**Background**

We supply machine builders with equipment for battery assembly cells. In these cells a person still picks up cable plugs and presses them into the modules. The builders want a floor-standing six-axis industrial robot arm with a hollow wrist, delivered with a plugging gripper. They fit it into their own cells, and some will later mount a tool of their own. The control cabinet exists and stands apart.

**Goals**

- Carry 8 kg, gripper included, at a reach of 1,641 mm from the upright first axis to the wrist centre. The load's centre lies up to 120 mm in front of the tool face and 80 mm off its axis.
- Turn at 180°/s or more on the three main axes and 380°/s or more on the three wrist axes; turn the base axis by at least ±150°.
- Return to a taught point within ±0.05 mm.
- Hold any position with the power off.
- Find the socket, press the plug over at least 7 mm of travel, and confirm a push of at least 60 N.

**Constraints**

- 400 a year.
- At most 200 kg, gripper included.
- Dust and splash water: IP54.
- The gripper's hoses and cables run through the wrist. For other tools the bore must be at least 45 mm clear up to the tool face.
- Tool face: M4 screws on a 58 mm circle and one 4 mm H7 locating hole.
- Floor: four M16 bolts on a rectangle of 274 × 246 mm about the first axis, and two 10 mm pins, 176 mm apart, 146 mm in front of it.
- Supply: servo inverters on three-phase 400 V, 24 V, and air at 6 bar.

# The design

**What the load asks of each joint**

1. **Lengths.** A2 stands 150 mm in front of A1, the link arm is 810 mm long, and the wrist centre lies 651 mm along and 200 mm above the elbow. Stretched out: 150 + 810 + √(651² + 200²) = 1,641 mm.

2. **Worst load on A2.** At worst the load's centre is 810 + √(651² + 200²) + √(200² + 80²) = 1,706 mm from A2, so 8 kg asks 8 × 9.81 × 1.706 = 134 N m. The arm's own weight adds about 440 N m, an estimate until the first arm is weighed. A2 must stand about 570 N m.

**Where the weight and the lines go**

3. **No counterweight.** One sitting 0.4 m behind A2 would weigh 570 / (9.81 × 0.4) = 145 kg. Even half of that breaks the 200 kg limit. A larger reducer on A2 is lighter.

4. **Lines up the middle of A1.** A harness outside the base would wrap round it by 340°, about 1 m at a radius of 170 mm. Instead the A1 reducer is hollow, with a tube of 58 mm bore through it, and its motor stands 99 mm behind the axis. A loose bow of 660 to 680 mm in the base takes the twist.

5. **Wrist motors on the wrist.** Motors behind the elbow would need two drive tubes through A4. With 3 mm walls and 1 mm gaps they would cut a 50 mm bore to 34 mm. So both motors lie across the wrist body, above the passage, and drive belts along one beam. A fork would shut in the tool lines where they bow as A5 bends. The single beam leaves that side open.

6. **Valves behind the elbow.** One 6 mm air line climbs the arm instead of four, and the gripper's hoses start right behind the A4 bore.

**Six drives**

7. All motors are bought servos with resolver and brake. Cycloidal reducers, whose bearings also carry the links, serve A1 to A3. Hollow strain-wave reducers serve A4 and A5. A hypoid pair, whose crown leaves the bore free, serves A6.

| Axis | Ratio | Load, N m | Drive rated / peak, N m | Brake × ratio, N m |
|---|---|---|---|---|
| A1 | 43 × 72/27 = 115 | 550 | 640 / 1,000 | 1,490 |
| A2 | 81 × 43/27 = 129 | 570 | 720 / 1,300 | 1,680 |
| A3 | 101 | 160 | 240 / 450 | 450 |
| A4 | 30 × 65/27 = 72 | 22 | 32 / 50 | 94 |
| A5 | 50 × 32/20 = 80 | 18 | 23 / 40 | 32 |
| A6 | 30 × 41/39 × 32/20 = 50 | 6.3 | 12 / 20 | 20 |

   A1 carries no weight; its figure is an estimated 88 kg m² brought to 180°/s in 0.5 s. On A5 the load's lever is √(200² + 80²) = 215 mm, so 78.5 N × 0.215 = 17 N m, plus the swivel housing. The loads of A3 and A4 include estimated link weights.

8. **A2 reducer.** It is rated at 784 N m, and 1,960 N m at start and stop, above both the standing load and the drive's peak. Its case is 222 mm across and sets the size of the shoulder.

9. **A2 joint.** Twelve M10 screws on an 88 mm circle hold the link arm by friction: 12 × 50 kN × 0.15 × 0.044 m = 3,960 N m, three times the peak. A steel ring spreads their heads on the aluminium.

10. **Play.** The spur gears are cut for 0.08 mm of backlash on A1. At the wrist centre that is 0.08 / 72 / 43 × 1,641 = 0.04 mm in all, or ±0.02 mm. The reducer's own play comes on top.

**Castings and covers at 400 a year**

11. Column, link arm, arm housing, wrist body, belt cover and swivel housing are sand castings in A356. Their curved, cored shapes suit sand at this number, and iron would be 2.7 times as heavy on links that must accelerate. Sand asks for draft, core openings and about 3 mm of stock on machined faces. The link arm is hollow with 10 mm walls. The base doesn't move, so it is ductile iron, which is stiffer.

12. The hollow shaft between A4 and the wrist is C45, 60 mm outside and 50 mm inside. Spur gears are 16MnCr5, hobbed and case-hardened. Flat brackets and the connector box are laser-cut sheet. Cable drum, coil guard and wrist hood are moulded in ABS, and the cable liner in acetal. One mould makes both drum halves.

**Ends of travel**

13. A1 ends on a 24 mm steel pin in a polyurethane sleeve, which bends in a crash and is driven out from above. A2 and A3 have buffers, and A5 has a sleeved pin. A4 and A6 have no hard stop; the controller limits them.

**Power, signals and sealing**

14. The inverters' bus is at 400 × √2 = 566 V, so the motor socket has 830 V modules, one for each axis. A board in the connector box reads all six resolvers and the zeroing probe. Each axis has a gauge cartridge for zeroing.

15. Motor wires and tool supply climb the link arm in two conduits. The gripper's lines lie in two braids, free over 900 and 1,060 mm, and take ±515° from A4 and A6 together.

16. O-rings and shaft seals close the oil chambers of A1 to A4. Foam closes the covers. A one-piece seal, 145 mm in bore, closes the turning gap at the cable drum.

**Gripper**

17. A camera finds the socket, small jaws hold the plug, and a 20 mm cylinder with 10 mm of stroke presses. Two springs carry the pressure foot. Each has a rate of 80,000 × 1⁴ / (8 × 7³ × 9) = 3.24 N/mm and is fitted 8.5 mm short of its free length. The sensor sees the foot after about 2 mm: 2 × 3.24 × 10.5 = 68 N.

**Making**

- Sand cast, then mill: base, column, link arm, arm housing, wrist body, belt cover, swivel housing.
- Turn: shafts, flanges, sleeves, pulleys. Hob and harden: gears.
- Mill from solid: hub plate, gripper head, head plate, pressure foot.
- Laser-cut, bend where needed: connector box, pan, clamp rings, motor plates, valve plate, camera bracket.
- Mould: hood, drum halves, guard, liner.
- Buy: motors, reducers, hypoid pair, bearings, seals, belts, valves, camera, cylinder.

**Assembly and service**

1. Join column, A1 reducer, base and cable tube, on a stand that is open below.
2. Fit connector box, A2 reducer and main motors, then the link arm.
3. Build the arm housing with its A3 and A4 drives and the hollow shaft, and bolt it to the link arm.
4. Mount the wrist body, then A5, the swivel housing, motors and belts.
5. Fit the valve plate, lay the harnesses in open clamps, then close caps and split grommets.
6. Fit the gripper and close the covers and cable pan. Fill with oil and zero the axes.

**Check against the brief**

- Reach: met, 1,641 mm.
- Payload: every drive's rated torque exceeds its load. The A2 reducer is covered; the others are ordered to the table's peaks. To be tested.
- Speed: to be tested. The drives are laid out for at least 210°/s on the main axes and 430°/s on the wrist. At 430°/s the A5 motor turns at 430 / 6 × 80 = 5,730 rpm, so the motors of A5 and A6 are ordered for up to 6,000 rpm. The other motors' orders name no speed yet; A4's, the fastest of them, turns at 430 / 6 × 72 = 5,160 rpm. They must name one before release.
- Base axis: met, ±170° for ±150°.
- Repeatability: to be tested, once the reducers' orders limit their play.
- Holding without power: met on all axes by brake torque; the tightest, A5, holds 32 N m against 18.
- Finding the socket: to be tested with the camera.
- Pressing: travel met, 10 − 2 = 8 mm before the signal, for 7 mm. The push is about 68 N by the sum; to be tested, as spring and sensor both vary. Its least value over their tolerances has still to be worked out.
- Volume: the processes suit 400 a year; not costed.
- Mass: met, 176 kg by estimate, for 200 kg.
- IP54: to be tested.
- Bore: met, 50 mm up to the tool face, for 45 mm. The gripper's adapter narrows it to 20 mm for its own seven lines.
- Tool face, floor and supply: met. Five M4 threads on a 58 mm circle and a reamed 4 mm hole; M16 holes at 274 × 246 mm and 10 mm pin holes 176 mm apart, 146 mm in front of A1; 400 V motors, 24 V electronics, 6 bar valves.

Weak spots still open:

- At the far end of A3 the conduits bend to radii of about 40 and 60 mm, an estimate. They are wearing parts in programs that go there often. Where the makers of conduit and cable ask for more, the runs must be lengthened or the clamps moved.
- The tool lines are exposed beside the wrist beam, and their twist needs a life test. If they chafe or break, they need a guard or more free length.
- With the largest stock seal, the drum's foam keeps only about 13% squeeze at its front tip. It needs thicker foam there, unless the IP54 test shows it tight.

Missed so far: safe work on the A1 bow. The cable pan opens from below, so the arm must be lifted to reach the bow, and nobody may work under 176 kg on a hoist. Before release the arm needs a service stand, open below and bolted to the foot, that is load-tested and safe against tipping; it adds cost. Its height, its frame and the spread or anchoring of its feet have still to be worked out, from the arm's centre of mass in the pose for service. The model doesn't have this stand yet.

design.py (build123d, millimetres) builds the pieces and their assembly, and ends with product, the parts list, where each made piece names the folder of its shop programs. Its other words: bodies: what moves as one, the first standing still; joins: how the copies of a body hold; joints: a tree, each at 0 in the pose drawn; stops: copies that meet at the end of a range; couples: gears, screws, belts and cables; springs: their two ends; order: each copy with the way it comes from, and how far; show: about six seconds of the product at work; stands: false if it is held, hung or bolted down; mounted: what a wall, door or bench holds; yearly: how many are made in a year; spec: the ratings, loads, sizes and flows of such a product; drives: what moves each axis; tools: tool points with their payload; harnesses: wires and cables with their ends, holds and runs, cut to length; tolerances: datums, sizes and fits that matter, by piece. Part 1 of 6:

FILE: design.py
"""Six-axis hollow-wrist robot arm, 8 kg at 1641 mm reach, dressed with a valve plate and a plugging gripper."""

import functools
import math
from bisect import bisect
from itertools import accumulate
from typing import NamedTuple

from build123d import *


# Every link has its own frame: x forward, y to the robot's left, z up, the origin on its axis.
X, Y, Z = Vector(1, 0, 0), Vector(0, 1, 0), Vector(0, 0, 1)
COARSE = {2.5: 0.45, 3: 0.5, 4: 0.7, 5: 0.8, 6: 1, 8: 1.25, 10: 1.5, 12: 1.75, 16: 2}
CLEARANCE = {2.5: 2.9, 3: 3.4, 4: 4.5, 5: 5.5, 6: 6.6, 8: 9, 10: 11, 12: 13.5, 16: 18}
CAP_HEAD = {2.5: (4.5, 2), 3: (5.5, 2.5), 4: (7, 3), 5: (8.5, 4), 6: (10, 5), 8: (13, 6), 10: (16, 8), 12: (18, 10), 16: (24, 14)}
BUTTON_HEAD = {3: (5.7, 1.65, 2), 4: (7.6, 2.2, 2.5), 5: (9.5, 2.75, 3)}
SUNK_HEAD = {3: (6.72, 2)}
KEY = {8: (2, 1), 10: (3, 1.4), 14: (5, 2.3), 19: (6, 2.8), 24: (8, 3.3)}  # DIN 6885: width, depth in the hub
LEAD_IN, DRAFT, STOCK = 0.5, 2, 3


class Holes(NamedTuple):
    """Like holes in one face; out points away from the material, sink is a counterbore's diameter and depth."""
    points: list
    out: Vector
    d: float
    depth: float
    kind: str = "clear"
    sink: tuple = (0, 0)
    pitch: float = 0
    through: bool = True


def clear(points, out, size, depth, sink=(0, 0)):
    return Holes([Vector(p) for p in points], out, CLEARANCE[size], depth, sink=sink)


def drilled(points, out, d, depth, sink=(0, 0)):
    return Holes([Vector(p) for p in points], out, d, depth, sink=sink)


def tapped(points, out, size, depth, through=False, sink=(0, 0), pitch=0):
    return Holes([Vector(p) for p in points], out, size, depth, "tap", sink, pitch or COARSE[size], through)


def reamed(points, out, d, depth, through=False, sink=(0, 0)):
    return Holes([Vector(p) for p in points], out, d, depth, "ream", sink, 0, through)


def far_side(h):
    """Through holes, seen from their other end."""
    return h._replace(points=[p - h.out * h.depth for p in h.points], out=-h.out)


def polar(r, angle):
    return r * math.cos(math.radians(angle)), r * math.sin(math.radians(angle))


def ring(centre, axis, d, count, start=0, skip=()):
    """A bolt circle about X, Y or Z; angles run from y to z, from x to z and from x to y."""
    u, v = (Y, Z) if axis.X else (X, Z) if axis.Y else (X, Y)
    return [Vector(centre) + u * a + v * b for a, b in (polar(d / 2, start + 360 * k / count) for k in range(count) if k not in skip)]


def corners(x, y, width, height, r):
    return tuple((x + a * (width / 2 - r), y + b * (height / 2 - r), r) for a, b in ((1, -1), (1, 1), (-1, 1), (-1, -1)))


def frame(origin, z, x=None):
    return Location(Plane(origin=origin, x_dir=x, z_dir=z))


class Round(NamedTuple):
    """A turned shape along z: steps of (diameter, length) outside and inside, from z = start; nose is the far end's lead-in (radial, length), grooves are (z, width, diameter)."""
    outside: tuple
    inside: tuple = ()
    start: float = 0
    edge: float = LEAD_IN
    nose: tuple = ()
    grooves: tuple = ()


class Seat(NamedTuple):
    """A stepped bore from its chamfered mouth inward: (diameter, depth from the mouth); lead is the chamfer's width, slope its angle to the axis."""
    mouth: tuple
    out: Vector
    steps: tuple
    lead: float = LEAD_IN
    slope: float = 45


class Gear(NamedTuple):
    module: float
    teeth: int
    start: float
    width: float

    @property
    def tip(self):
        return self.module * (self.teeth + 2)


class Motor(NamedTuple):
    flange: float
    thick: float
    side: float
    length: float
    spigot: tuple
    circle: float
    screw: float
    shaft: tuple
    shoulder: float
    end_screw: float
    bearing: tuple
    seal: tuple = ()


class Cycloid(NamedTuple):
    """z = 0 is the case's mounting face, the output looks along +z."""
    flange: tuple
    spigot: tuple
    length: float
    face: float
    case_holes: tuple
    output_holes: tuple
    lobes: int
    pin_circle: float
    pin: float
    throw: float
    posts: tuple
    crank: tuple

    @property
    def output(self):
        return self.pin_circle - 20


SHOULDER_X, SHOULDER_Z, LINK_LENGTH, ELBOW_RISE, FOREARM, FLANGE_X = 150, 450, 810, 200, 651, 80
PASSAGE = 50
POSE = {"A1": 48, "A2": 12, "A3": 36, "A4": 0, "A5": 42, "A6": 60}
RANGE = {"A1": (-170, 170), "A2": (-95, 155), "A3": (-210, 90), "A4": (-165, 165), "A5": (-115, 140), "A6": (-350, 350)}

BASE = Location()
COLUMN = Rot(0, 0, POSE["A1"])
LINK = COLUMN * Pos(SHOULDER_X, 0, SHOULDER_Z) * Rot(0, POSE["A2"], 0)
ARM = LINK * Pos(0, 0, LINK_LENGTH) * Rot(0, POSE["A3"], 0)
WRIST = ARM * Pos(0, 0, ELBOW_RISE) * Rot(POSE["A4"], 0, 0)
SWIVEL = WRIST * Pos(FOREARM, 0, 0) * Rot(0, POSE["A5"], 0)
FLANGE = SWIVEL * Pos(FLANGE_X, 0, 0) * Rot(0, 90, 0) * Rot(0, 0, POSE["A6"])

# ---- Zeroing: a probe on the gauge cartridge pushes its pin onto a machined track of the other link, where it finds a notch (on A5, the crest of a pin).
# A5 is zeroed at -45 degrees
GAUGE_CAP, GAUGE_THREAD, GAUGE_GAP = (10, 14), 6, 1
SHORT_GAUGE, MIDDLE_GAUGE, TABLE_GAUGE, LONG_GAUGE = 10, 20, 50, 60  # from the seat to the tip at rest


def gauge_port(track, out, length, sink=0):
    """The thread of a cartridge that looks at track, and the way of its pin."""
    mouth = [Vector(track) + out * (GAUGE_GAP + length + sink)]
    return tapped(mouth, out, GAUGE_THREAD, sink + 8, sink=(14, sink) if sink else (0, 0)), drilled(mouth, out, GAUGE_THREAD - COARSE[GAUGE_THREAD], length + sink + GAUGE_GAP)


def notch(at, out, d=2):
    return Seat(at, out, ((d, 1.25 * d),), 0.75 * d)


# ---- Servo motors, with the usual servo flanges
MAIN_MOTOR = Motor(126, 10, 116, 220, (110, 7), 145, 8, (24, 45), 8, 8, (30, 62, 16), (30, 42, 7))
ELBOW_MOTOR = Motor(102, 12, 96, 200, (95, 7), 115, 8, (19, 40), 8, 6, (25, 52, 15), (25, 35, 7))
ROLL_MOTOR = Motor(60, 6, 60, 135, (50, 3), 70, 4, (14, 25), 4, 5, (17, 35, 10), (17, 25, 4))
WRIST_MOTOR = Motor(40, 6, 40, 115, (30, 2.5), 46, 3, (8, 26), 5, 0, (10, 22, 6))
O_RING_CORD, O_RING_GROOVE, CASE_RING_Z = 2.5, (2, 3.4), -4  # in a spigot's groove, squeezed 20%
RING_LEAD = (1.1, 30)  # the mouth of each bore that such a ring enters; the ring stands 0.5 proud
CORNER_CORD, CORNER_GLAND = 1.5, 2  # in the chamfer of a bore, squeezed 22%
TUBE_CORD, DRAIN_RING = 1.5, (10, 2)  # bore and cord
SOCKET_RISE, SOCKET_REACH = 20, 24

# ---- Cycloidal reducers: circles are (diameter, count, first angle, screw)
A1_UNIT = Cycloid((250, 40), (200, 8), 70, 76, (228, 16, 0, 10), (132, 9, 0, 12), 43, 184, 8, 1.5, (132, 18), (80, 88))
A2_UNIT = Cycloid((222, 56), (190, 16), 56, 68, (206, 16, 11.25, 8), (88, 12, 0, 10), 81, 176, 4, 0.75, (112, 24), (36, 54))
A3_UNIT = Cycloid((160, 26), (134, 22), 26, 36, (148, 12, 15, 6), (68, 12, 0, 8), 101, 122, 2, 0.4, (80, 14), (30, 44))
A1_SKIP = (0, 8)  # no case screw under the pinion, nor opposite it
PILOT, PLAY, CLOSE_PLAY, PRESS, SOFT_PRESS = 3, 0.04, 0.02, 0.01, 0.2
DOWEL, HUB_DOWEL, SHAFT_DOWEL, STOP_DOWEL, ZERO_DOWEL, GRIPPER_DOWEL = (4, 12), (8, 20), (6, 14), (16, 50), (4, 16), (4, 16)
A2_CASE_SEAMS = (10, 44)

# ---- Spur stages and belts
BACKLASH = 0.02  # in modules, off each gear of a pair; the flanks are honed after hardening
MAIN_PINION, A1_WHEEL, A2_WHEEL = Gear(2, 27, 27.5, 18), Gear(2, 72, 0, 14), Gear(2, 43, 17.5, 16)
A3_SPLINE = Gear(1.5, 22, 26.5, 14)
A4_PINION, A4_WHEEL = Gear(1.5, 27, 12.5, 13), Gear(1.5, 65, 0, 11)
A6_DRIVER, A6_WHEEL = Gear(1, 39, 6, 7), Gear(1, 41, 0, 6)
A4_UNIT_RATIO, A5_UNIT_RATIO, A6_UNIT_RATIO = 30, 50, 30
BELT_PITCH, BELT_WIDTH, BELT_BACK, PITCH_LINE = 5, 9, 1.7, 0.57  # HTD 5M
SMALL_TEETH, LARGE_TEETH, PULLEY_FACE, PULLEY_RIM = 20, 32, 10, 1.5
GROOVE_DEPTH, GROOVE_ROOT, GROOVE_TIP, GROOVE_FLANK = 2.2, 1.6, 0.5, 6  # HTD 5M: depth, radii and flank angle


def centres(a, b):
    return a.module * (a.teeth + b.teeth) / 2


def pulley_tip(teeth):
    return round(teeth * BELT_PITCH / math.pi - 2 * PITCH_LINE, 1)


MAIN_PINION_BLANK = Round(((40, 19.5), (MAIN_PINION.tip, 18)), ((24, 37.5),), 8)
A1_WHEEL_BLANK = Round(((A1_WHEEL.tip, 14),), ((80, 14),))
A2_WHEEL_BLANK = Round(((44, 17.5), (A2_WHEEL.tip, 16)), ((24, 23.5), (36, 10)))
A3_SPLINE_BLANK = Round(((29, 18.5), (A3_SPLINE.tip, 14)), ((19, 32.5),), 8)
A4_PINION_BLANK = Round(((26, 8.5), (A4_PINION.tip, 13)), ((14, 21.5),), 4)
A4_WHEEL_BLANK = Round(((A4_WHEEL.tip, 11),), ((62, 11),))
A6_WHEEL_BLANK = Round(((A6_WHEEL.tip, A6_WHEEL.width), (32, 7.5)), ((28, 6.5), (8, 7)), edge=0.3)  # a bell, which reaches over the pinion's bearings
A6_WHEEL_HUB = (12, 2)  # diameter, and height inside the bell
CROSS_SHAFT_BLANK = Round(((8, 6), (A6_DRIVER.tip, 7), (12, 46), (10, 16)), edge=0.3)  # its small end floats
CROSS_KEY, PINION_KEY = (71, 6, 3.2, 3), (17, 5, 2.8, 2)  # middle, length, floor, width
CROSS_SHAFT_END = tapped([(0, 0, 75)], Z, 3, 8)
A1_WHEEL_HOLES = clear(ring((0, 0, 14), Z, 98, 6), Z, 6, 14, (11, 6.5))
A4_WHEEL_HOLES = clear(ring((0, 0, 11), Z, 74, 6), Z, 4, 11, (8, 4.5))
# Each pulley has one rim of its own; a dished steel flange goes on a collar at its other end, which is rolled over it
SMALL_FLANGE, LARGE_FLANGE, FLANGE_SHEET, FLANGE_DISH = (24, 36), (43, 56), 0.5, (2.5, 0.4)  # bore and outside; width and rise of the dish
COLLAR_WALL, COLLAR_LENGTH, COLLAR_ROLLED = 1, 1.3, (1.55, 0.45)
SMALL_COLLAR, LARGE_COLLAR = (((d, COLLAR_LENGTH), (d - 2 * COLLAR_WALL, COLLAR_LENGTH)) for d, _ in (SMALL_FLANGE, LARGE_FLANGE))
MOTOR_PULLEY_BLANK = Round(((22, 9.5), (SMALL_FLANGE[1], PULLEY_RIM), (pulley_tip(SMALL_TEETH), PULLEY_FACE), SMALL_COLLAR[0]), ((8, 21), SMALL_COLLAR[1]), 5, 0.3)
# The bearing in the A5 pulley locates the cross shaft both ways: its outer ring, in an N7 seat, is shut in between the pulley's lip and the wave generator's pilot
PULLEY_BEARING, PULLEY_BEARING_Z, PULLEY_PILOT, PULLEY_PRESS, END_PLAY = (10, 19, 5), 5, 21, 0.02, 0.05
A5_PULLEY_BLANK = Round((LARGE_COLLAR[0], (pulley_tip(LARGE_TEETH), PULLEY_FACE), (LARGE_FLANGE[1], PULLEY_RIM)),
                        (LARGE_COLLAR[1], (PULLEY_PILOT, PULLEY_BEARING_Z + 0.2), (PULLEY_BEARING[1] - PULLEY_PRESS, PULLEY_BEARING[2] - 0.2), (16.5, PULLEY_RIM)), -COLLAR_LENGTH, 0.3)
A6_PULLEY_HUB = (PULLEY_BEARING[0], 8)
A6_PULLEY_BLANK = A5_PULLEY_BLANK._replace(inside=(LARGE_COLLAR[1], A6_PULLEY_HUB, (16, 3.5)))
PULLEY_SET_HOLE, SHAFT_FLAT, MOTOR_PULLEY_Z = tapped([(11, 0, 9.5)], X, 4, 7.6, True), 3.5, 16
A5_PULLEY_HOLES = clear(ring((0, 0, 11.5), Z, 29, 4, 45), Z, 3, 11.5, (6, 3.5))

# ---- Base
FOOT_LENGTH, FOOT_WIDTH, FOOT_HEIGHT, FOOT_CORNER = 334, 307, 22, 30
DRUM_R, DRUM_TOP, DRUM_WALL = 151, 233, 13
DECK_UNDER, DECK_TOP, DECK_BOSS = 140, 160, 92
PAD_X, PAD_WIDTH, PAD_TOP = -FOOT_LENGTH / 2, 170, 152
WINDOW_D, WINDOW_Z, PAD_RECESS, PAD_GASKET = 76, 85, (100, 4), (78, 98, 6)
STOP_R, STOP_RIB, STOP_TOP = 166, 30, 196
# The A1 stop pin bends in a crash, takes up 600 J within 10 degrees and spares the castings; it is then driven out from above
STOP_PIN_D, STOP_SOCKET, STOP_SLEEVE = 24, 52, (23, 32, 44)  # the sleeve is stretched on
STOP_PIN = Round(((STOP_PIN_D + 0.06, STOP_SOCKET + 70),), start=-70, edge=1)
TUBE_D, TUBE_BORE, TUBE_FLANGE, TUBE_PILOT, TUBE_LENGTH, TUBE_RING_Z = 65, 58, 6, 68, 158, 35
FLOOR_HOLES = clear([(x, y, 0) for x in (-137, 137) for y in (-123, 123)], -Z, 16, FOOT_HEIGHT)
FLOOR_PINS = reamed([(146, y, 0) for y in (-88, 88)], -Z, 10, FOOT_HEIGHT, True)
DECK_HOLES = clear(ring((0, 0, DECK_UNDER), Z, *A1_UNIT.output_holes[:3]), -Z, 12, DECK_TOP - DECK_UNDER)
TUBE_THREADS = tapped(ring((0, 0, DECK_UNDER), Z, 84, 4, 45), -Z, 5, 10)
DECK_SEAT = Seat((0, 0, DECK_TOP + PILOT), Z, ((A1_UNIT.output, PILOT),))
TUBE_SEAT = Seat((0, 0, DECK_TOP), Z, ((TUBE_PILOT, DECK_TOP - DECK_UNDER),))
DRAIN_X, DRAIN_Y = polar(A1_UNIT.output_holes[0] / 2, -100)  # the A1 oil leaves through carrier and deck, between two screws
DRAIN_WELL = drilled([(DRAIN_X, DRAIN_Y, DECK_TOP)], Z, 8, 15, (DRAIN_RING[0] + 2 * DRAIN_RING[1], 1.5))
A1_DRAIN_PORT = tapped([(DRAIN_X, 3 - DRUM_R, (DECK_UNDER + DECK_TOP) / 2)], -Y, 10, 12, pitch=1)
A1_DRAIN_WAY = drilled(A1_DRAIN_PORT.points, -Y, DRAIN_WELL.d, round(DRAIN_Y - A1_DRAIN_PORT.points[0].Y))
A1_NOTCH = notch((*polar(141, -135), DRUM_TOP), Z)
EARTH_THREAD = tapped([(-105, -138, FOOT_HEIGHT)], Z, 8, 14)
PAN_D, PAN_SHEET, PAN_TAB, PAN_Z = 272, 2, 14, 5  # the pan carries the A1 cable loops and keeps them from under the foot
PAN_THREADS = tapped(ring((0, 0, 0), Z, 294, 4, 45), -Z, 4, PAN_Z + 10, sink=(26, PAN_Z))
PAN_HOLES = clear([p + Z * (PAN_Z - PAN_SHEET) for p in PAN_THREADS.points], -Z, 4, PAN_SHEET)
TRAY_THREADS = tapped([(PAD_X, y, 68) for y in (-56, 56)], -X, 6, 12)
WALL_THREADS = tapped([(PAD_X, y, 130) for y in (-56, 56)], -X, 6, 12)
CABLE_TUBE = Round(((98, TUBE_FLANGE), (TUBE_PILOT - PLAY, 19), (TUBE_D - PLAY, TUBE_LENGTH - TUBE_FLANGE - 19)), ((TUBE_BORE, TUBE_LENGTH),), nose=(2, 5.5), grooves=((TUBE_RING_Z - 1, 2, TUBE_D - 2.5),))
CABLE_TUBE_HOLES = clear(ring((0, 0, 0), Z, 84, 4, 45), -Z, 5, TUBE_FLANGE)

# ---- Connector box and resolver board
TRAY_SHEET, TRAY_REAR, TRAY_FLOOR, TRAY_HALF = 4, -271, 15, 78
TRAY_TOP, TRAY_FRONT_TOP, WALL_FOOT, BOX_SHEET, GASKET, GASKET_GAP = 146.5, 98, 24, 1.5, 3, 2
BOX_WALL_X, TRAY_FRONT, TRAY_EDGE = PAD_X - TRAY_SHEET, PAD_X - 2 * TRAY_SHEET, TRAY_HALF - GASKET_GAP
MOTOR_SOCKET, MOTOR_SOCKET_CUT, MOTOR_SOCKET_GRID = (TRAY_REAR, 0, 114), (108, 35), (130, 32)  # heavy-duty housing, size 24B
PANEL = {"Data socket": (-28, 68, 20), "Air inlet": (56, 68, 16), "Supply socket": (28, 68, 16), "Bus socket": (0, 68, 16), "Probe socket": (-56, 68, 16)}
PANEL_PLAY = 0.25
TRAY_WAYS = drilled([(TRAY_FRONT, y, 81) for y in (-12, 20)], -X, 24, 2 * TRAY_SHEET)
BOX_HALF, BOX_TOP, BOX_LENGTH = TRAY_HALF + BOX_SHEET, TRAY_TOP + GASKET_GAP + BOX_SHEET, PAD_X - TRAY_REAR - 0.5
TRAY_HOLES = clear([(TRAY_FRONT, p.Y, p.Z) for p in TRAY_THREADS.points], -X, 6, 2 * TRAY_SHEET)
WALL_HOLES = clear([(BOX_WALL_X, p.Y, p.Z) for p in WALL_THREADS.points], -X, 6, TRAY_SHEET)
BOND_THREAD = tapped([(TRAY_REAR, -44, 87)], -X, 4, TRAY_SHEET, True)
SOCKET_THREADS = tapped([Vector(MOTOR_SOCKET) + (0, a * MOTOR_SOCKET_GRID[0] / 2, b * MOTOR_SOCKET_GRID[1] / 2) for a in (-1, 1) for b in (-1, 1)], -X, 4, TRAY_SHEET, True)
BOX_ANGLE, BOX_ANGLE_X = (16, 21, 12, 2.5), (-203, -240)  # foot, height, width, sheet
ANGLE_THREADS = [tapped([(0, 0, 15)], Y, 4, BOX_ANGLE[3], True), tapped([(0, -10, 0)], -Z, 4, BOX_ANGLE[3], True)]
ANGLE_HOLES = clear([(x, s * (TRAY_HALF + ANGLE_THREADS[1].points[0].Y), TRAY_FLOOR) for s in (1, -1) for x in BOX_ANGLE_X], -Z, 4, TRAY_SHEET)
BOX_HOLES = [clear([(x, s * BOX_HALF, TRAY_FLOOR + TRAY_SHEET + ANGLE_THREADS[0].points[0].Z) for x in BOX_ANGLE_X], Y * s, 4, BOX_SHEET) for s in (1, -1)]
BOARD_SIZE, BOARD_THICK, BOARD_X, STANDOFF = (78, 136), 1.6, -221.5, 8
BOARD_HOLES = drilled([(x, y, BOARD_THICK) for x in (-34, 34) for y in (-63, 63)], Z, 3.2, BOARD_THICK)
BOARD_SOCKETS = {f"J{k + 1}": (-12, 52.5 - 21 * k) for k in range(6)} | {"J7": (-28, 48), "J8": (-28, -52)}
BOARD = Pos(BOARD_X, 0, TRAY_FLOOR + TRAY_SHEET + STANDOFF)
STANDOFF_THREADS = tapped([(BOARD_X + p.X, p.Y, TRAY_FLOOR + TRAY_SHEET) for p in BOARD_HOLES.points], Z, 3, TRAY_SHEET, True)

# ---- Conduit clamps
CLAMP_SIZE, CLAMP_SPAN, CONDUIT_D = (56, 24, 38), 42, 26.6
SMALL_CLAMP_SIZE, SMALL_CLAMP_SPAN, SMALL_CLAMP_D = (40, 20, 28), 26, 12


def pair(centre, along, span):
    return [Vector(centre) + along * (s * span / 2) for s in (-1, 1)]


def stop_corners(centre, first, last, offset, span, r):
    """Corner circles of a cast stop between two directions of the link arm; its faces lie offset from them, square to the buffers."""
    spots = [Vector(centre) + polar(along, angle) + polar(offset + r, angle + side) for angle, side, alongs in ((first, 90, span), (last, -90, span[::-1])) for along in alongs]
    return tuple((p.X, p.Y, r) for p in spots)


# ---- Rotating column; side outlines are chains of tangent circles (x, z, radius), hollow where the radius is negative
TABLE_Z, DOME_TOP, A1_PAD_Z, A2_PAD_Y = DECK_TOP + A1_UNIT.face, 290, 303, 82
TABLE_R, TABLE_EDGE, A1_PAD_R = 156, 28, (92, 85)  # the motor's round boss, at its foot and at its top
A1_MOTOR_X = -centres(MAIN_PINION, A1_WHEEL)
A2_MOTOR_ANGLE = 195
A2_MOTOR_WAY = Vector(polar(1, A2_MOTOR_ANGLE)[0], 0, polar(1, A2_MOTOR_ANGLE)[1])
SHOULDER = Vector(SHOULDER_X, 0, SHOULDER_Z)
A2_MOTOR_AT = SHOULDER + A2_MOTOR_WAY * centres(MAIN_PINION, A2_WHEEL) + Y * A2_PAD_Y
TOWER_R, TOWER_Y, TOWER_EDGE, TOWER_BACK = 118, 76, 32, -12
# Rows of the neck: height, rear, front, right, left, fullness, parting
NECK_ROWS = [(z, *row, (2.8, 2.2), 0) for z, *row in ((250, 36, 146, -66, 92), (290, 40, 152, -56, 80), (320, 40, 170, -42, 69), (355, 42, 198, -22, 64), (400, 50, 228, -7, 58), (430, 60, 232, -4, 50))]
NECK_PLANE = Plane(origin=(0, 0, 0), x_dir=(0, 0, 1), z_dir=(0, 1, 0))
TOWER_RIB = ((SHOULDER_X, SHOULDER_Z + TOWER_R - 22, 32), (SHOULDER_X, SHOULDER_Z, 54))
MOTOR_PAD = 142
A2_PAD = ((112, 400, 38), (104, 468, 50), *corners(A2_MOTOR_AT.X, A2_MOTOR_AT.Z, MOTOR_PAD, MOTOR_PAD, 38)[2:])
BUFFER_R, LUG_HALF, LUG_Y, BUFFER_Y, BUFFER = 136, 22, -18, -36, (32, 20)
A2_STOP_ENDS = stop_corners((SHOULDER_X, SHOULDER_Z), 91 - RANGE["A2"][0], 449 - RANGE["A2"][1], LUG_HALF + BUFFER[1], (BUFFER_R - 18, BUFFER_R + 10), 8)
A2_STOP = (*A2_STOP_ENDS[:2], (100, 364, 54), *A2_STOP_ENDS[2:], (SHOULDER_X, SHOULDER_Z, 3 - TOWER_R))  # one rib for both ways
A2_GAUGE_R, OIL_BOSS_Y = TOWER_R + 12, TOWER_Y + 5
COLUMN_CLAMPS, SMALL_CLAMP_AT = [(-16, -102, DOME_TOP), (42, -102, DOME_TOP)], (-32, 106, DOME_TOP)
CLAMP_SEATS = ((13, -120, 120, 66, 11), (SMALL_CLAMP_AT[0], 126, 46, 66, 11))  # milled flats: middle, size and corner
A1_CHAMBER, A2_CHAMBER = (94, 278), (86, 58)  # radius and roof of the gear chambers
NECK_ROOM, MOTOR_CORE = ((60, 136), (-12, 48), (267, 334)), (96, 56)
A1_SEAL = (TUBE_D, 80, 8)
A1_SEAT = Seat((0, 0, TABLE_Z), -Z, ((A1_UNIT.spigot[0], A1_UNIT.spigot[1] + 1),), *RING_LEAD)
A1_SEAL_SEAT = Seat((0, 0, A1_CHAMBER[1]), -Z, ((A1_SEAL[1], A1_SEAL[2]), (70, 30)))
A2_SEAT = Seat(SHOULDER, -Y, ((A2_UNIT.spigot[0], A2_UNIT.spigot[1] + 1),), *RING_LEAD)
A2_RECESS = (A2_UNIT.flange[0] + 4, 32)  # room for the reducer's case in rim and neck
A1_MOTOR_SEAT = Seat((A1_MOTOR_X, 0, A1_PAD_Z), Z, ((110, 8), (64, 59)), *RING_LEAD)
A2_MOTOR_SEAT = Seat(A2_MOTOR_AT, Y, A1_MOTOR_SEAT.steps, *RING_LEAD)
A1_CASE_THREADS = tapped(ring((0, 0, TABLE_Z), Z, *A1_UNIT.case_holes[:3], A1_SKIP), -Z, 10, 22)
A2_CASE_THREADS = tapped(ring(SHOULDER, Y, *A2_UNIT.case_holes[:2], A2_MOTOR_ANGLE + A2_UNIT.case_holes[2]), -Y, 8, 16)
A1_MOTOR_THREADS = tapped(ring(A1_MOTOR_SEAT.mouth, Z, MAIN_MOTOR.circle, 4, 45), Z, 8, 15)
A2_MOTOR_THREADS = tapped(ring(A2_MOTOR_AT, Y, MAIN_MOTOR.circle, 4, 45), Y, 8, 15)
COLUMN_CLAMP_THREADS = tapped([p for c in COLUMN_CLAMPS for p in pair(c, X, CLAMP_SPAN)] + pair(SMALL_CLAMP_AT, X, SMALL_CLAMP_SPAN), Z, 5, 8)
A1_STOP_SEAT = Seat((-STOP_R, 0, TABLE_Z), -Z, ((STOP_PIN_D, STOP_SOCKET),))
A1_STOP_WAY = drilled([(-STOP_R, 0, A1_PAD_Z)], Z, 6, A1_PAD_Z - TABLE_Z - STOP_SOCKET)
A1_GAUGE = gauge_port(A1_NOTCH.mouth, Z, TABLE_GAUGE, 16)
A2_GAUGE = gauge_port(SHOULDER + (0, LUG_Y, A2_GAUGE_R), Y, MIDDLE_GAUGE, 56)
# Three M12 threads take the eyes of the lifting tackle (DIN 580: collar 30, shank 20.5), each on a machined seat
LIFT_SEAT, LIFT_DEPTH = (32, 14), 23
LIFT_THREADS = [tapped(points, Z, 12, LIFT_DEPTH + LIFT_SEAT[1], sink=LIFT_SEAT) for points in ([(SHOULDER_X, 40, SHOULDER_Z + TOWER_R + 15)], pair((-74, 0, 300), Y, 218))]
A1_OIL_PORT = tapped([(-15, -68, DOME_TOP + 4)], Z, 10, 16, True, (16, 5), 1)
A2_OIL_PORTS = tapped([(190, OIL_BOSS_Y, z) for z in (405, 495)], Y, 10, OIL_BOSS_Y - A2_CHAMBER[1], True, (16, 2), 1)

# ---- Link arm; rows are (along, back, front, inner face, outer face, fullness, parting)
HUB_Y, LINK_PARTING, LINK_WALL = -A2_UNIT.face, 120, 10
LINK_ROWS = [(s, -w, w, a, b, (5, 6), LINK_PARTING) for s, w, a, b in
             ((-92, 92, 80, 146), (30, 92, 80, 153), (150, 87, 84, 165), (330, 77, 88, 168), (560, 69, 88, 166), (720, 66, 84, 158), (800, 66, 80, 155), (876, 66, 80, 155))]
LINK_ENDS, LINK_DRAFT, LINK_HOLLOW = dict(start=(92, "z"), end=(66, "z")), 6, (66, 756)
LINK_PLANE = Plane(origin=(0, 0, 0), x_dir=(0, 0, 1), z_dir=(0, -1, 0))
LINK_HUBS = ((0, 84, 58, A2_UNIT), (LINK_LENGTH, 59, 45, A3_UNIT))  # height, hub radius, recess radius
RECESS_Y, GATE_FLAT, HUB_RELIEF = -90, -89, (40, 5.5)
LUG_GUSSET, LINK_BOSS = (104, 22), (40, 66, 9)
A3_BUFFER_R, A3_LUG_HALF, A3_LUG_Y, A3_BUFFER = 98, 16, -65, (36, 18, 18)  # the buffer's length, width and thickness
A3_LUG_Z, A3_BUFFER_Y = LINK_LENGTH - A3_BUFFER_R, A3_LUG_Y - A3_BUFFER[1] / 2
CLAMP_RINGS = ((109, 64, 4), (83, 50, 3))  # steel under the heads of the carrier screws: outside, bore, thickness
LINK_PAD_Y, MIDDLE_PAD, ELBOW_PAD = -170, Pos(0, 0, 353), Pos(-12, 0, 652) * Rot(0, 5, 0)
LINK_PADS = ((MIDDLE_PAD, 122), (ELBOW_PAD, 66))
LINK_CLAMPS = [pad * Pos(x, LINK_PAD_Y, 0) for pad, x in ((MIDDLE_PAD, -29), (MIDDLE_PAD, 29), (ELBOW_PAD, 0))]
CORE_HOLES = ((215, 38, 1), (348, 56, 1), (240, 40, -1), (560, 40, -1))  # height, diameter, inner or outer face
CAP_SEAT = Seat((0, -87, 348), Y, ((70, 3), (60, 14)))
TOOLING_HOLES = drilled([(0, HUB_Y - HUB_RELIEF[1], z) for z in (0, LINK_LENGTH)], Y, 6, HUB_Y - RECESS_Y - 2 * HUB_RELIEF[1])
LINK_SEATS = [Seat((0, HUB_Y + PILOT, z), Y, ((unit.output, PILOT),)) for z, _, _, unit in LINK_HUBS]
LINK_HOLES = [clear(ring((0, RECESS_Y, z), Y, *unit.output_holes[:3]), -Y, unit.output_holes[3], HUB_Y - RECESS_Y) for z, _, _, unit in LINK_HUBS]
LINK_CLAMP_THREADS = tapped([p for at in LINK_CLAMPS for p in pair(at.position, Plane(at).x_dir, CLAMP_SPAN)], -Y, 5, 8)
BUFFER_THREADS = [tapped([(s * LUG_HALF, BUFFER_Y, BUFFER_R)], X * s, 8, 14) for s in (1, -1)]
A3_BUFFER_HOLES = clear(pair((0, 0, A3_BUFFER[2]), X, 20), Z, 4, A3_BUFFER[2], (7.5, 14))
A3_BUFFER_THREADS = [tapped([(s * A3_LUG_HALF, A3_BUFFER_Y, A3_LUG_Z + p.X) for p in A3_BUFFER_HOLES.points], X * s, 4, 10) for s in (1, -1)]
LINK_EARTH = Vector(-62, -106, 750)  # a milled flat, left bare for the earth lead
LINK_EARTH_SEAT, LINK_EARTH_THREAD = pair(LINK_EARTH - (10, 8, 0), Z, 14), tapped([LINK_EARTH], -X, 5, 10)
LINK_TIE = Vector(0, -86, 636)
LINK_TIE_HOLES = drilled(pair(LINK_TIE, Z, 20), Y, 6, LINK_WALL + 3)  # for the tie of that lead
LINK_NOTCHES = [notch((0, LUG_Y, A2_GAUGE_R), Y), notch((0, A3_LUG_Y, A3_LUG_Z), Y)]


def carrier_pin(unit):
    """Where the dowel that clocks a hub stands in its reducer's output face."""
    return polar(unit.output / 2 - 7, 15)


LINK_PINS = reamed([(carrier_pin(unit)[0], HUB_Y, z + carrier_pin(unit)[1]) for z, _, _, unit in LINK_HUBS], Y, HUB_DOWEL[0], 11)

# ---- Arm housing
ARM_RIGHT, ARM_LEFT, A3_PAD_Y, ARM_EDGE = HUB_Y + A3_UNIT.face, 38.5, 40, 15
CASE_REAR, CASE_STEP, CASE_FRONT, CASE_R, SPIGOT_R, CASE_BLEND = 96, 138, 150, 83, 80, 14
A4_MOTOR_Z = ELBOW_RISE - centres(A4_PINION, A4_WHEEL)
# One outline takes in the elbow, the boss of the conduit and the bridge, in whose cored tunnel the A4 motor lies
BRIDGE_REAR, BRIDGE_TOP = -8, 167.5
ARM_OUTLINE = ((0, 0, 90), (196, -30, -88), (144, 80, 31), (156, 121.5, -12), (123, BRIDGE_TOP - 18, 18), (BRIDGE_REAR + 20, BRIDGE_TOP - 17, 17), (BRIDGE_REAR - 13, 96, -11), (-85, 51, 18), (-98, -51, 18))
MOTOR_TUNNEL, TUNNEL_SLOT = (67, 63, 10.5), (16, 13)  # width, height and corner; the slot for the motor's sockets: middle and radius of its end
ARM_POCKET, ARM_POCKET_Y = ((86, 22, 8), (114, 76, 8), (52, 78, 8)), 1  # it keeps the wall even under the bridge
SPIGOT_RELIEF, FLANK_Y, A3_STOP_Y = 16, -ARM_LEFT, -81
A3_STOP = stop_corners((0, 0), RANGE["A3"][1] - 90, RANGE["A3"][0] + 270, A3_LUG_HALF + A3_BUFFER[2] - 0.5, (85, 111), 5)  # its draft leaves half a degree to the buffers
PLATE_X, PLATE_TILT = -104, 7
PLATE_ON_ARM = Pos(PLATE_X, 0, 0) * Rot(0, PLATE_TILT - 90, 0)  # x up the plate, y left, z to the rear
PLATE_FIXING = [(u, v) for u in (-42, 42) for v in (-12, 12)]
A3_SEAT = Seat((0, ARM_RIGHT, 0), -Y, ((A3_UNIT.spigot[0], A3_UNIT.spigot[1] + 1), (ELBOW_MOTOR.spigot[0], A3_PAD_Y - ARM_RIGHT)), *RING_LEAD)
A3_MOTOR_SEAT = Seat((0, A3_PAD_Y, 0), Y, (ELBOW_MOTOR.spigot,), *RING_LEAD)
A4_SEAL, A4_CASE_CIRCLE, A4_OUTPUT_X, A4_OUTPUT_D = (55, 63, 5), 112, 176, 92
A4_SEAT = Seat((CASE_FRONT, 0, ELBOW_RISE), X, ((103, 42), (57, CASE_FRONT - CASE_REAR)), *RING_LEAD)
A4_SEAL_SEAT = Seat((CASE_REAR, 0, ELBOW_RISE), -X, (A4_SEAL[1:],), 0.4)
A4_MOUTH = (A4_SEAL[1] + 1.5, 20)  # diameter and depth of the cable mouth in front of that seal
A4_GAUGE_X = CASE_REAR + 8.5
A3_GAUGE = gauge_port((0, A3_LUG_Y, -A3_BUFFER_R), Y, LONG_GAUGE, 4)
A4_GAUGE = gauge_port((A4_GAUGE_X, 0, ELBOW_RISE + A4_SEAL[0] / 2), Z, LONG_GAUGE)
A4_MOTOR_SEAT = Seat((CASE_REAR, 0, A4_MOTOR_Z), -X, ((ROLL_MOTOR.spigot[0], 35),), CORNER_GLAND)
A3_CASE_THREADS = tapped(ring(A3_SEAT.mouth, Y, *A3_UNIT.case_holes[:3]), -Y, 6, 16)
A3_MOTOR_THREADS = tapped(ring((0, A3_PAD_Y, 0), Y, ELBOW_MOTOR.circle, 4, 45), Y, 8, 16)
A4_CASE_THREADS = tapped(ring(A4_SEAT.mouth, X, A4_CASE_CIRCLE, 8, 22.5), X, 4, 10)
A4_MOTOR_THREADS = tapped(ring(A4_MOTOR_SEAT.mouth, X, ROLL_MOTOR.circle, 4, 45), -X, 4, 7.5)
SLEEVE_THREADS = [tapped([(144, s * SPIGOT_R, ELBOW_RISE + z) for z in (-12, 12)], Y * s, 4, 10) for s in (1, -1)]
PLATE_THREADS = tapped([(PLATE_ON_ARM * Pos(u, v)).position for u, v in PLATE_FIXING], Plane(PLATE_ON_ARM).z_dir, 6, 16)
A3_OIL_PORTS = tapped(pair((0, A3_PAD_Y, 0), Z, 118), Y, 10, 10, pitch=1)
A3_OIL_WAYS = drilled(A3_OIL_PORTS.points, Y, 6, 50)
A4_OIL_PORTS = tapped(pair((CASE_REAR - 6, 0, ELBOW_RISE), Y, 84), -X, 10, 18, True, (16, 6), 1)  # they drain with the forearm upright
CONDUIT_PORT = tapped([(146, FLANK_Y, 82)], -Y, 25, 20.5, sink=(42, ARM_RIGHT - FLANK_Y), pitch=1.5)
CONDUIT_WAY = drilled(CONDUIT_PORT.points, -Y, 23.5, ARM_LEFT - FLANK_Y)
WRIST_WAY = drilled(ring((CASE_REAR, 0, ELBOW_RISE), X, 140, 1, -40), -X, 17, CASE_FRONT - CASE_REAR)
WRIST_WAY_SEAT = drilled([p - X * 20 for p in WRIST_WAY.points], -X, 22, 20)

# ---- Hollow shaft and cable drum
WRIST_REAR, SHAFT_CIRCLE, SHAFT_FLANGE = 262, 76, 9
HOLLOW_SHAFT = Round(((56 - PLAY, PILOT), (94, SHAFT_FLANGE), (60, 68), (94, SHAFT_FLANGE), (56 - PLAY, PILOT)), ((PASSAGE, 92),), -PILOT)
SHAFT_LENGTH = WRIST_REAR - A4_OUTPUT_X
SHAFT_HOLES = clear(ring((0, 0, 0), Z, SHAFT_CIRCLE, 6), -Z, 6, SHAFT_FLANGE)
SHAFT_ACCESS = drilled(ring((0, 0, SHAFT_LENGTH), Z, SHAFT_CIRCLE, 6), Z, 11, SHAFT_FLANGE)
SHAFT_THREADS = tapped(ring((0, 0, SHAFT_LENGTH), Z, SHAFT_CIRCLE, 6, 30), Z, 6, SHAFT_FLANGE, True)
# A dowel in each flange clocks the wrist to the zeroing notch on the reducer
SHAFT_PIN_R, SHAFT_PIN_ANGLES, SHAFT_PIN_OUT = 40, (210, 17), 6
SHAFT_PINS = [reamed([(*polar(SHAFT_PIN_R, a), z)], out, SHAFT_DOWEL[0], SHAFT_FLANGE, True) for a, z, out in zip(SHAFT_PIN_ANGLES, (0, SHAFT_LENGTH), (-Z, Z))]
# Foam, squeezed by a third, closes the drum's seams, hood and liner. The halves close round a one-piece shaft seal, whose lip runs on the turned end plate of the wrist
THIN_GASKET, THIN_GAP, DRUM_SEAL = 1.5, 1, (145, 2 * SPIGOT_R, 8)
SLEEVE_LENGTH, SLEEVE_SEAM, SLEEVE_BEAD, SLEEVE_GROOVE = 122.5, GASKET_GAP / 2, 100, 111
END_PLATE_WEB, END_PLATE_CIRCLE = 3, 118
END_PLATE = Round(((DRUM_SEAL[0], 16),), ((94.2, END_PLATE_WEB), (140, 13)), edge=0.3, nose=(0.8, 2.2))
END_PLATE_HOLES = clear(ring((0, 0, END_PLATE_WEB), Z, END_PLATE_CIRCLE, 3, -90), Z, 4, END_PLATE_WEB)
END_PLATE_WAY = drilled(ring((0, 0, END_PLATE_WEB), Z, END_PLATE_CIRCLE, 1), Z, 20, END_PLATE_WEB)
SLEEVE_HOLES = clear([(p.X - CASE_STEP, CASE_R, p.Z - ELBOW_RISE) for p in SLEEVE_THREADS[0].points], Y, 4, 6, (8.5, 1.5))
# Two screws across each seam draw the halves on to foam and seal until their bosses meet. Heads and nuts lie in like pockets, whose flanks keep the nuts from turning
SEAM_SCREW_X, SEAM_POCKET, SEAM_WALL, SEAM_FLOOR, SEAM_LIP = (20, 101), (5.8, 7), 2, 3.5, 14
SEAM_HOLES = clear([p for x in SEAM_SCREW_X for p in pair((x, SEAM_FLOOR, 0), Z, 2 * SPIGOT_R - SEAM_POCKET[1])], Y, 3, SEAM_FLOOR)
# The coil guard keeps the wrist harness off the screw heads and the turning flange, and bears its plugs; in the A4 reducer's frame
GUARD_R, GUARD_FOOT, GUARD_TIE = 52, 14, (10, 37)  # the tie's angle from the top, and its place along the axis
GUARD_FLANGE, GUARD_WALL, GUARD_END = (60.5, 24.5), 2.5, 64  # radius and underside of its flange, which stands on four feet
GUARD_HOLES = clear(ring((0, 0, GUARD_FLANGE[1] + GUARD_WALL), Z, A4_CASE_CIRCLE, 4, 90), Z, 3, GUARD_FLANGE[1] + GUARD_WALL - GUARD_FOOT)
GUARD_TIE_HOLES = drilled(pair((*polar(GUARD_R, 180 + GUARD_TIE[0]), GUARD_TIE[1]), Z, 8), Vector(polar(1, 180 + GUARD_TIE[0])), 4, 4)

# ---- Wrist body
WRIST_FRONT, WRIST_PARTING, WRIST_LEFT, WRIST_WALL = 440, -74, 86, 6
BEAM_INNER, BEAM_FLOOR, BEAM_RIM, BEAM_WALL, COVER_Y, COVER_WALL = -67, -75, -102, 5, -128, 4.5
COVER_PARTING, COVER_EDGE, COVER_DRAFT = BEAM_RIM + 2, 14, 9
# Both motors stand above the passage, one behind the other, so the beam is waisted below and falls from a high shoulder to its nose
BEAM_OUTLINE = ((290, -30, 32), (440, -150, -136), (592, 70, 120), (FOREARM, 0, 54), (415, -22, 120), (290, 64, 32))
SIDE_PLANE = Plane(origin=(0, 0, 0), x_dir=(1, 0, 0), z_dir=(0, 1, 0))
# Motor case and side hood share one skin, which the hood's seam cuts: along, lower edge, upper edge, left side
WRIST_SKIN = ((176, -52, 36, 84), (182, -56, 41, 101), (198, -58, 45, 112), (226, -60, 50, 115), (244, -60, 68, 116), (262, -60, 86, 117), (300, -60, 91, 118), (350, -58, 92, 116), (400, -56, 90, 104), (430, -54, 85, 84), (450, -50, 64, 54))
WRIST_ROWS = [(x, -high, -low, WRIST_PARTING - 14, left, (4, 2.5), WRIST_PARTING) for x, low, high, left in WRIST_SKIN]
RIB_ROWS = [(x, -high, -low, WRIST_PARTING - 20, left, 2.5, WRIST_PARTING) for x, low, high, left in ((420, 4, 78, -26), (480, -2, 70, -44), (540, -16, 58, -60), (580, -20, 50, -70))]
WRIST_MOTOR_X, WRIST_MOTOR_Z, MOTOR_WINDOW = (404, 325), 50, (48, 44)  # A5, then A6
A5_SEAT_Y, A5_BELT_Y, A6_BELT_Y = -80, -96, -109.5
PULLEY_SPACER = (PULLEY_BEARING[0], 12.8, A5_BELT_Y - A6_BELT_Y - PULLEY_BEARING_Z - PULLEY_BEARING[2])
MOTOR_SEATS = [Vector(x, y + MOTOR_PULLEY_Z, WRIST_MOTOR_Z) for x, y in zip(WRIST_MOTOR_X, (A5_BELT_Y, A6_BELT_Y))]
MOTOR_PLATE, MOTOR_PLATE_GRID, TENSION_SLOT = (76, 44, 4), (60, 28), 3
MOTOR_PLATE_PAD, MOTOR_PLATE_PILOT = (80, 54), WRIST_MOTOR.spigot[0] + 0.3
MOTOR_PLATE_THREADS = tapped(ring((0, 0, 0), Z, WRIST_MOTOR.circle, 4, 45), -Z, 3, MOTOR_PLATE[2], True)
MOTOR_SEAT_THREADS = [tapped([c + (a * MOTOR_PLATE_GRID[0] / 2, 0, b * MOTOR_PLATE_GRID[1] / 2) for a in (-1, 1) for b in (-1, 1)], -Y, 4, 9.5) for c in MOTOR_SEATS]
A5_CASE_CIRCLE, A5_OUTPUT_CIRCLE, A5_OUTPUT_D = 78, 42, 54
A5_SEAT = Seat((FOREARM, A5_SEAT_Y, 0), -Y, ((70, BEAM_INNER - A5_SEAT_Y),))
A5_FLANGE_ROOM = 88
A5_CASE_THREADS = tapped(ring(A5_SEAT.mouth, Y, A5_CASE_CIRCLE, 8, 22.5), -Y, 3, 7.5)
COVER_SPOTS = [(274, -28), (274, 62), (364, 86), (430, -3), (578, -38), (578, 58)]
COVER_THREADS = tapped([(x, BEAM_RIM, z) for x, z in COVER_SPOTS], -Y, 4, 10)
COVER_HOLES = clear([(x, COVER_Y, z) for x, z in COVER_SPOTS], -Y, 4, BEAM_RIM - COVER_Y, (10, 9))
COVER_OUTLINE = tuple((max(x, WRIST_REAR + r), z, r) for x, z, r in BEAM_OUTLINE)
COVER_PANEL, COVER_SEAM = (580, 8, 112, 44), (BEAM_WALL + 1.5, GASKET_GAP)  # sunk name panel: middle, length, height; the rim is cut back for its gasket, and the bosses bear

BEAM_FACED = 555  # from here to its nose the beam's inner face is machined, and the hub plate runs 1 off it
# Three degrees beyond each end of A5 a flank of the swivel housing meets a polyurethane sleeve on the beam, which takes 7 J in 4 mm at about 4 kN
A5_STOP_R, A5_STOP_ANGLE, A5_STOP_SOCKET, A5_SLEEVE = 83, 180 - sum(RANGE["A5"]) / 2, 19, (15, 32, 18)  # the sleeve is stretched on
A5_STOP_HOLE = reamed(ring((FOREARM, BEAM_INNER, 0), Y, 2 * A5_STOP_R, 1, A5_STOP_ANGLE), Y, STOP_DOWEL[0], A5_STOP_SOCKET)
A5_STOP_BOSS, A5_STOP_BOSS_Y = ((A5_STOP_HOLE.points[0].X, A5_STOP_HOLE.points[0].Z, 16), (*COVER_SPOTS[-1], 6)), -93
A5_ZERO_R, A5_ZERO_ANGLE = 44.5, 135  # the zero pin runs free in a groove of the hub plate
A5_ZERO_HOLE = reamed(ring((FOREARM, BEAM_INNER, 0), Y, 2 * A5_ZERO_R, 1, A5_ZERO_ANGLE), Y, ZERO_DOWEL[0], 8.5)
WRIST_SEAT = Seat((WRIST_REAR, 0, 0), -X, ((56, 20),))
WRIST_REAR_WALL, WRIST_FRONT_WALL = 10, 8
# The heads of the wrist screws bear on two steel half rings, which pass the hatch and lie on a boss that is faced from behind
WRIST_BOSS, WRIST_RING = (92, 12), (91, 59, 4)  # diameter and wall; outside, bore and thickness
WRIST_HOLES = clear(ring((WRIST_REAR, 0, 0), X, SHAFT_CIRCLE, 6, 30), -X, 6, WRIST_BOSS[1])
WRIST_PIN = reamed(ring(WRIST_SEAT.mouth, X, 2 * SHAFT_PIN_R, 1, SHAFT_PIN_ANGLES[1]), -X, SHAFT_DOWEL[0], SHAFT_PIN_OUT + 1)
WRIST_INLET = drilled([(WRIST_REAR, END_PLATE_CIRCLE / 2, 0)], -X, 17, WRIST_REAR_WALL)
END_PLATE_THREADS = tapped(ring(WRIST_SEAT.mouth, X, END_PLATE_CIRCLE, 3, 90), -X, 4, WRIST_REAR_WALL, True)
LINER_ROOT = 1.3
LINER_SEAT = Seat((WRIST_FRONT, 0, 0), X, ((59, 14),), 1)
LINER_ROOM = 98
WRIST_ACCESS = drilled(ring(LINER_SEAT.mouth, X, SHAFT_CIRCLE, 6, 30), X, 11, WRIST_FRONT_WALL)
LINER_THREADS = tapped(ring(LINER_SEAT.mouth, X, SHAFT_CIRCLE, 3), X, 4, WRIST_FRONT_WALL, True)
LINER_LENGTH, LINER_WALL, LINER_TAPER, LINER_FLANGE = 174, 2.5, 1.8, (96, 3)
LINER_HOLES = clear(ring((0, 0, 3), Z, SHAFT_CIRCLE, 3), Z, 4, 3)
HATCH = (335, 16, 100, 62, 14)  # middle, size and corner
HATCH_THREADS = tapped([(x, WRIST_LEFT, HATCH[1] + s * z) for x, z in ((280, 32), (388, 31)) for s in (-1, 1)], Y, 4, 10, True)
HATCH_ROOF = 76
WRIST_TOOLING = drilled([(HATCH[0] + x, BEAM_FLOOR, z) for x in (-30, 30) for z in (-7, 13)], -Y, 6, BEAM_INNER + 1 - BEAM_FLOOR)  # in the inner wall
HOOD_BULKHEAD, HOOD_WALL, HOOD_RIM, HOOD_FEET = 266, 3, WRIST_LEFT + THIN_GAP, 8  # four feet bear through the gasket
HOOD_GASKET = ((267, -41.5, 3), (330, 157, 200), (398, -5, 29), (398, 39, 29), (330, -124, 200), (271, 64, 7))
HOOD_HOLES = clear([p + Y * HOOD_WALL for p in HATCH_THREADS.points], Y, 4, HOOD_WALL)

# ---- Swivel housing and flange
SWIVEL_REAR, SWIVEL_FRONT, SWIVEL_R = 16, 69, 53
DOME_RIB, DOME_RIB_TOP, DOME_RIB_FALL = (42, -19, 36, 8), 51, 12  # middle, length and width of the rib that runs out into the dome; its height there, and its slope
CHEEK_INNER, CHEEK_OUTER, HUB_PLATE_Y = -36, -56, -66
CHEEK_OUTLINE = ((0, 0, 50), (SWIVEL_FRONT - 10, -36, 10), (SWIVEL_FRONT - 10, 36, 10))
A5_GAUGE = gauge_port((0, (CHEEK_OUTER + HUB_PLATE_Y) / 2, A5_ZERO_R + ZERO_DOWEL[0] / 2), Z, SHORT_GAUGE)
HUB_OUTLINE = (*CHEEK_OUTLINE, (19, 58, -9), *((x, A5_GAUGE[0].points[0].Z - 3, 3) for x in (5, -5)), (-18, 56.5, -9))
ZERO_GROOVE, ZERO_GROOVE_ENDS = (6, 7.5), [A5_ZERO_ANGLE + end + math.copysign(10, end) for end in RANGE["A5"]]
HYPOID_ANGLE = -20
HYPOID_X, HYPOID_Z = polar(centres(A6_DRIVER, A6_WHEEL), HYPOID_ANGLE)
GEAR_POCKET, GEAR_POCKET_Y, SMALL_BEARING, PINION_BEARING = ((0, 0, 22.5), (HYPOID_X, HYPOID_Z, 22.5)), -47, (8, 16, 5), (8, 22, 7)
A6_BEARING, A6_SEAL, A6_REAR_SEAL, RETAINER_CIRCLE = (70, 86, 8), (76, 86, 5), A4_SEAL, 96
# Retainer and crown bear on the rings of the A6 bearing, and stay NIP short of housing and flange. Chosen shims set the crown's and the pinion's mounting distances
A6_BEARING_X, NIP, SHIM, CROSS_SEAL = 67, 0.2, 0.3, (12, 24, 6)
# The pinion runs in a matched pair of angular contact bearings, back to back: their load centres lie 16 apart, and the front one takes 0.9 kN at peak torque.
# Cap and wheel clamp the inner rings; a steel sleeve holds the outer rings, and nips them by 0.02 over a chosen shim
PINION_PAIR, PINION_SHOULDER, PINION_SLEEVE_D, PINION_FLANGE = 2 * PINION_BEARING[2], 18, 25, (41, 2.5)
PINION_SLEEVE = Round(((PINION_SLEEVE_D - CLOSE_PLAY, SMALL_BEARING[2] - PINION_FLANGE[1] - SHIM), PINION_FLANGE, (PINION_SLEEVE_D, 10.5)), ((PINION_BEARING[1], PINION_PAIR), (PINION_SHOULDER, 1.2)), SHIM, 0.3)
PINION_SCREW_R, PINION_SCREW_ANGLES = 16.5, (10, 150, 260)  # where the housing's wall is thick
PINION_SLEEVE_HOLES = clear([(*polar(PINION_SCREW_R, a), SMALL_BEARING[2]) for a in PINION_SCREW_ANGLES], Z, 3, PINION_FLANGE[1])
PINION_WHEEL_Z, PINION_STACK = PINION_PAIR - A6_WHEEL_BLANK.inside[0][1], PINION_PAIR + A6_WHEEL_BLANK.inside[1][1]
PINION_THREAD = tapped([(0, 0, PINION_STACK - 1)], Z, 3, 9)
PINION_CAP = Round(((PINION_BEARING[0] - PLAY, 0.8), (A6_WHEEL_HUB[0], 1.2)), start=-0.8, edge=0.1)
PINION_CAP_SEAT = Seat((0, 0, 1.2), Z, ((CLEARANCE[3], 2),), (SUNK_HEAD[3][0] - CLEARANCE[3]) / 2)
A6_SEAT = Seat((SWIVEL_FRONT, 0, 0), X, ((A6_BEARING[1], SWIVEL_FRONT - A6_BEARING_X + A6_BEARING[2]), (82, 39), (A6_REAR_SEAL[1], 44), (56, SWIVEL_FRONT - SWIVEL_REAR)))
SWIVEL_BUSH_X = 18
PINION_RECESS = ((HYPOID_X, GEAR_POCKET_Y + PINION_FLANGE[1], HYPOID_Z), PINION_FLANGE[0] + 1, PINION_FLANGE[1])  # floor, diameter and depth of the room for the sleeve's flange
CHEEK_SEATS = [Seat((0, GEAR_POCKET_Y, 0), -Y, ((16, 5), (13, 6))), Seat(PINION_RECESS[0], -Y, ((PINION_SLEEVE_D, SMALL_BEARING[2] - PINION_FLANGE[1]), (PINION_SHOULDER, 11.5)), 0.3)]
PINION_SLEEVE_THREADS = tapped([p for a in PINION_SCREW_ANGLES for p in ring(PINION_RECESS[0], Y, 2 * PINION_SCREW_R, 1, HYPOID_ANGLE + a)], -Y, 3, 6.5)
CHEEK_HOLES = clear(ring((0, CHEEK_INNER, 0), Y, 72, 8, 0, (0, 1, 7)), Y, 5, CHEEK_INNER - CHEEK_OUTER, (10, 8))
CHEEK_THREADS = tapped([(SWIVEL_FRONT - 10, CHEEK_OUTER, z) for z in (-37, 12, 37)], -Y, 4, 10)
CHEEK_PINS = reamed([(x, CHEEK_OUTER, z) for x, z in ((48, 26), (-30, -13))], -Y, 4, 7)
RETAINER_THREADS = tapped(ring(A6_SEAT.mouth, X, RETAINER_CIRCLE, 8, 22.5), X, 3, 8)
GREASE_PORT = tapped([(48, 0, SWIVEL_R + 1)], Z, 6, 13.5, True, (12, 3))
POCKET_PORT = tapped([(HYPOID_X, -49, 49)], Z, 6, 11, sink=(11, 3))
POCKET_WAY = drilled(POCKET_PORT.points, Z, 4, 42)._replace(through=False)
A6_GAUGE_X, CROWN_R = 51, 40
A6_GAUGE = gauge_port((A6_GAUGE_X, CROWN_R, 0), Y, SHORT_GAUGE, 3)
HUB_POCKET = Seat((HYPOID_X, CHEEK_OUTER, HYPOID_Z), Y, ((34, 7.6), (15, 8.7)), 0.3)  # room for the wheel's bell and the cap
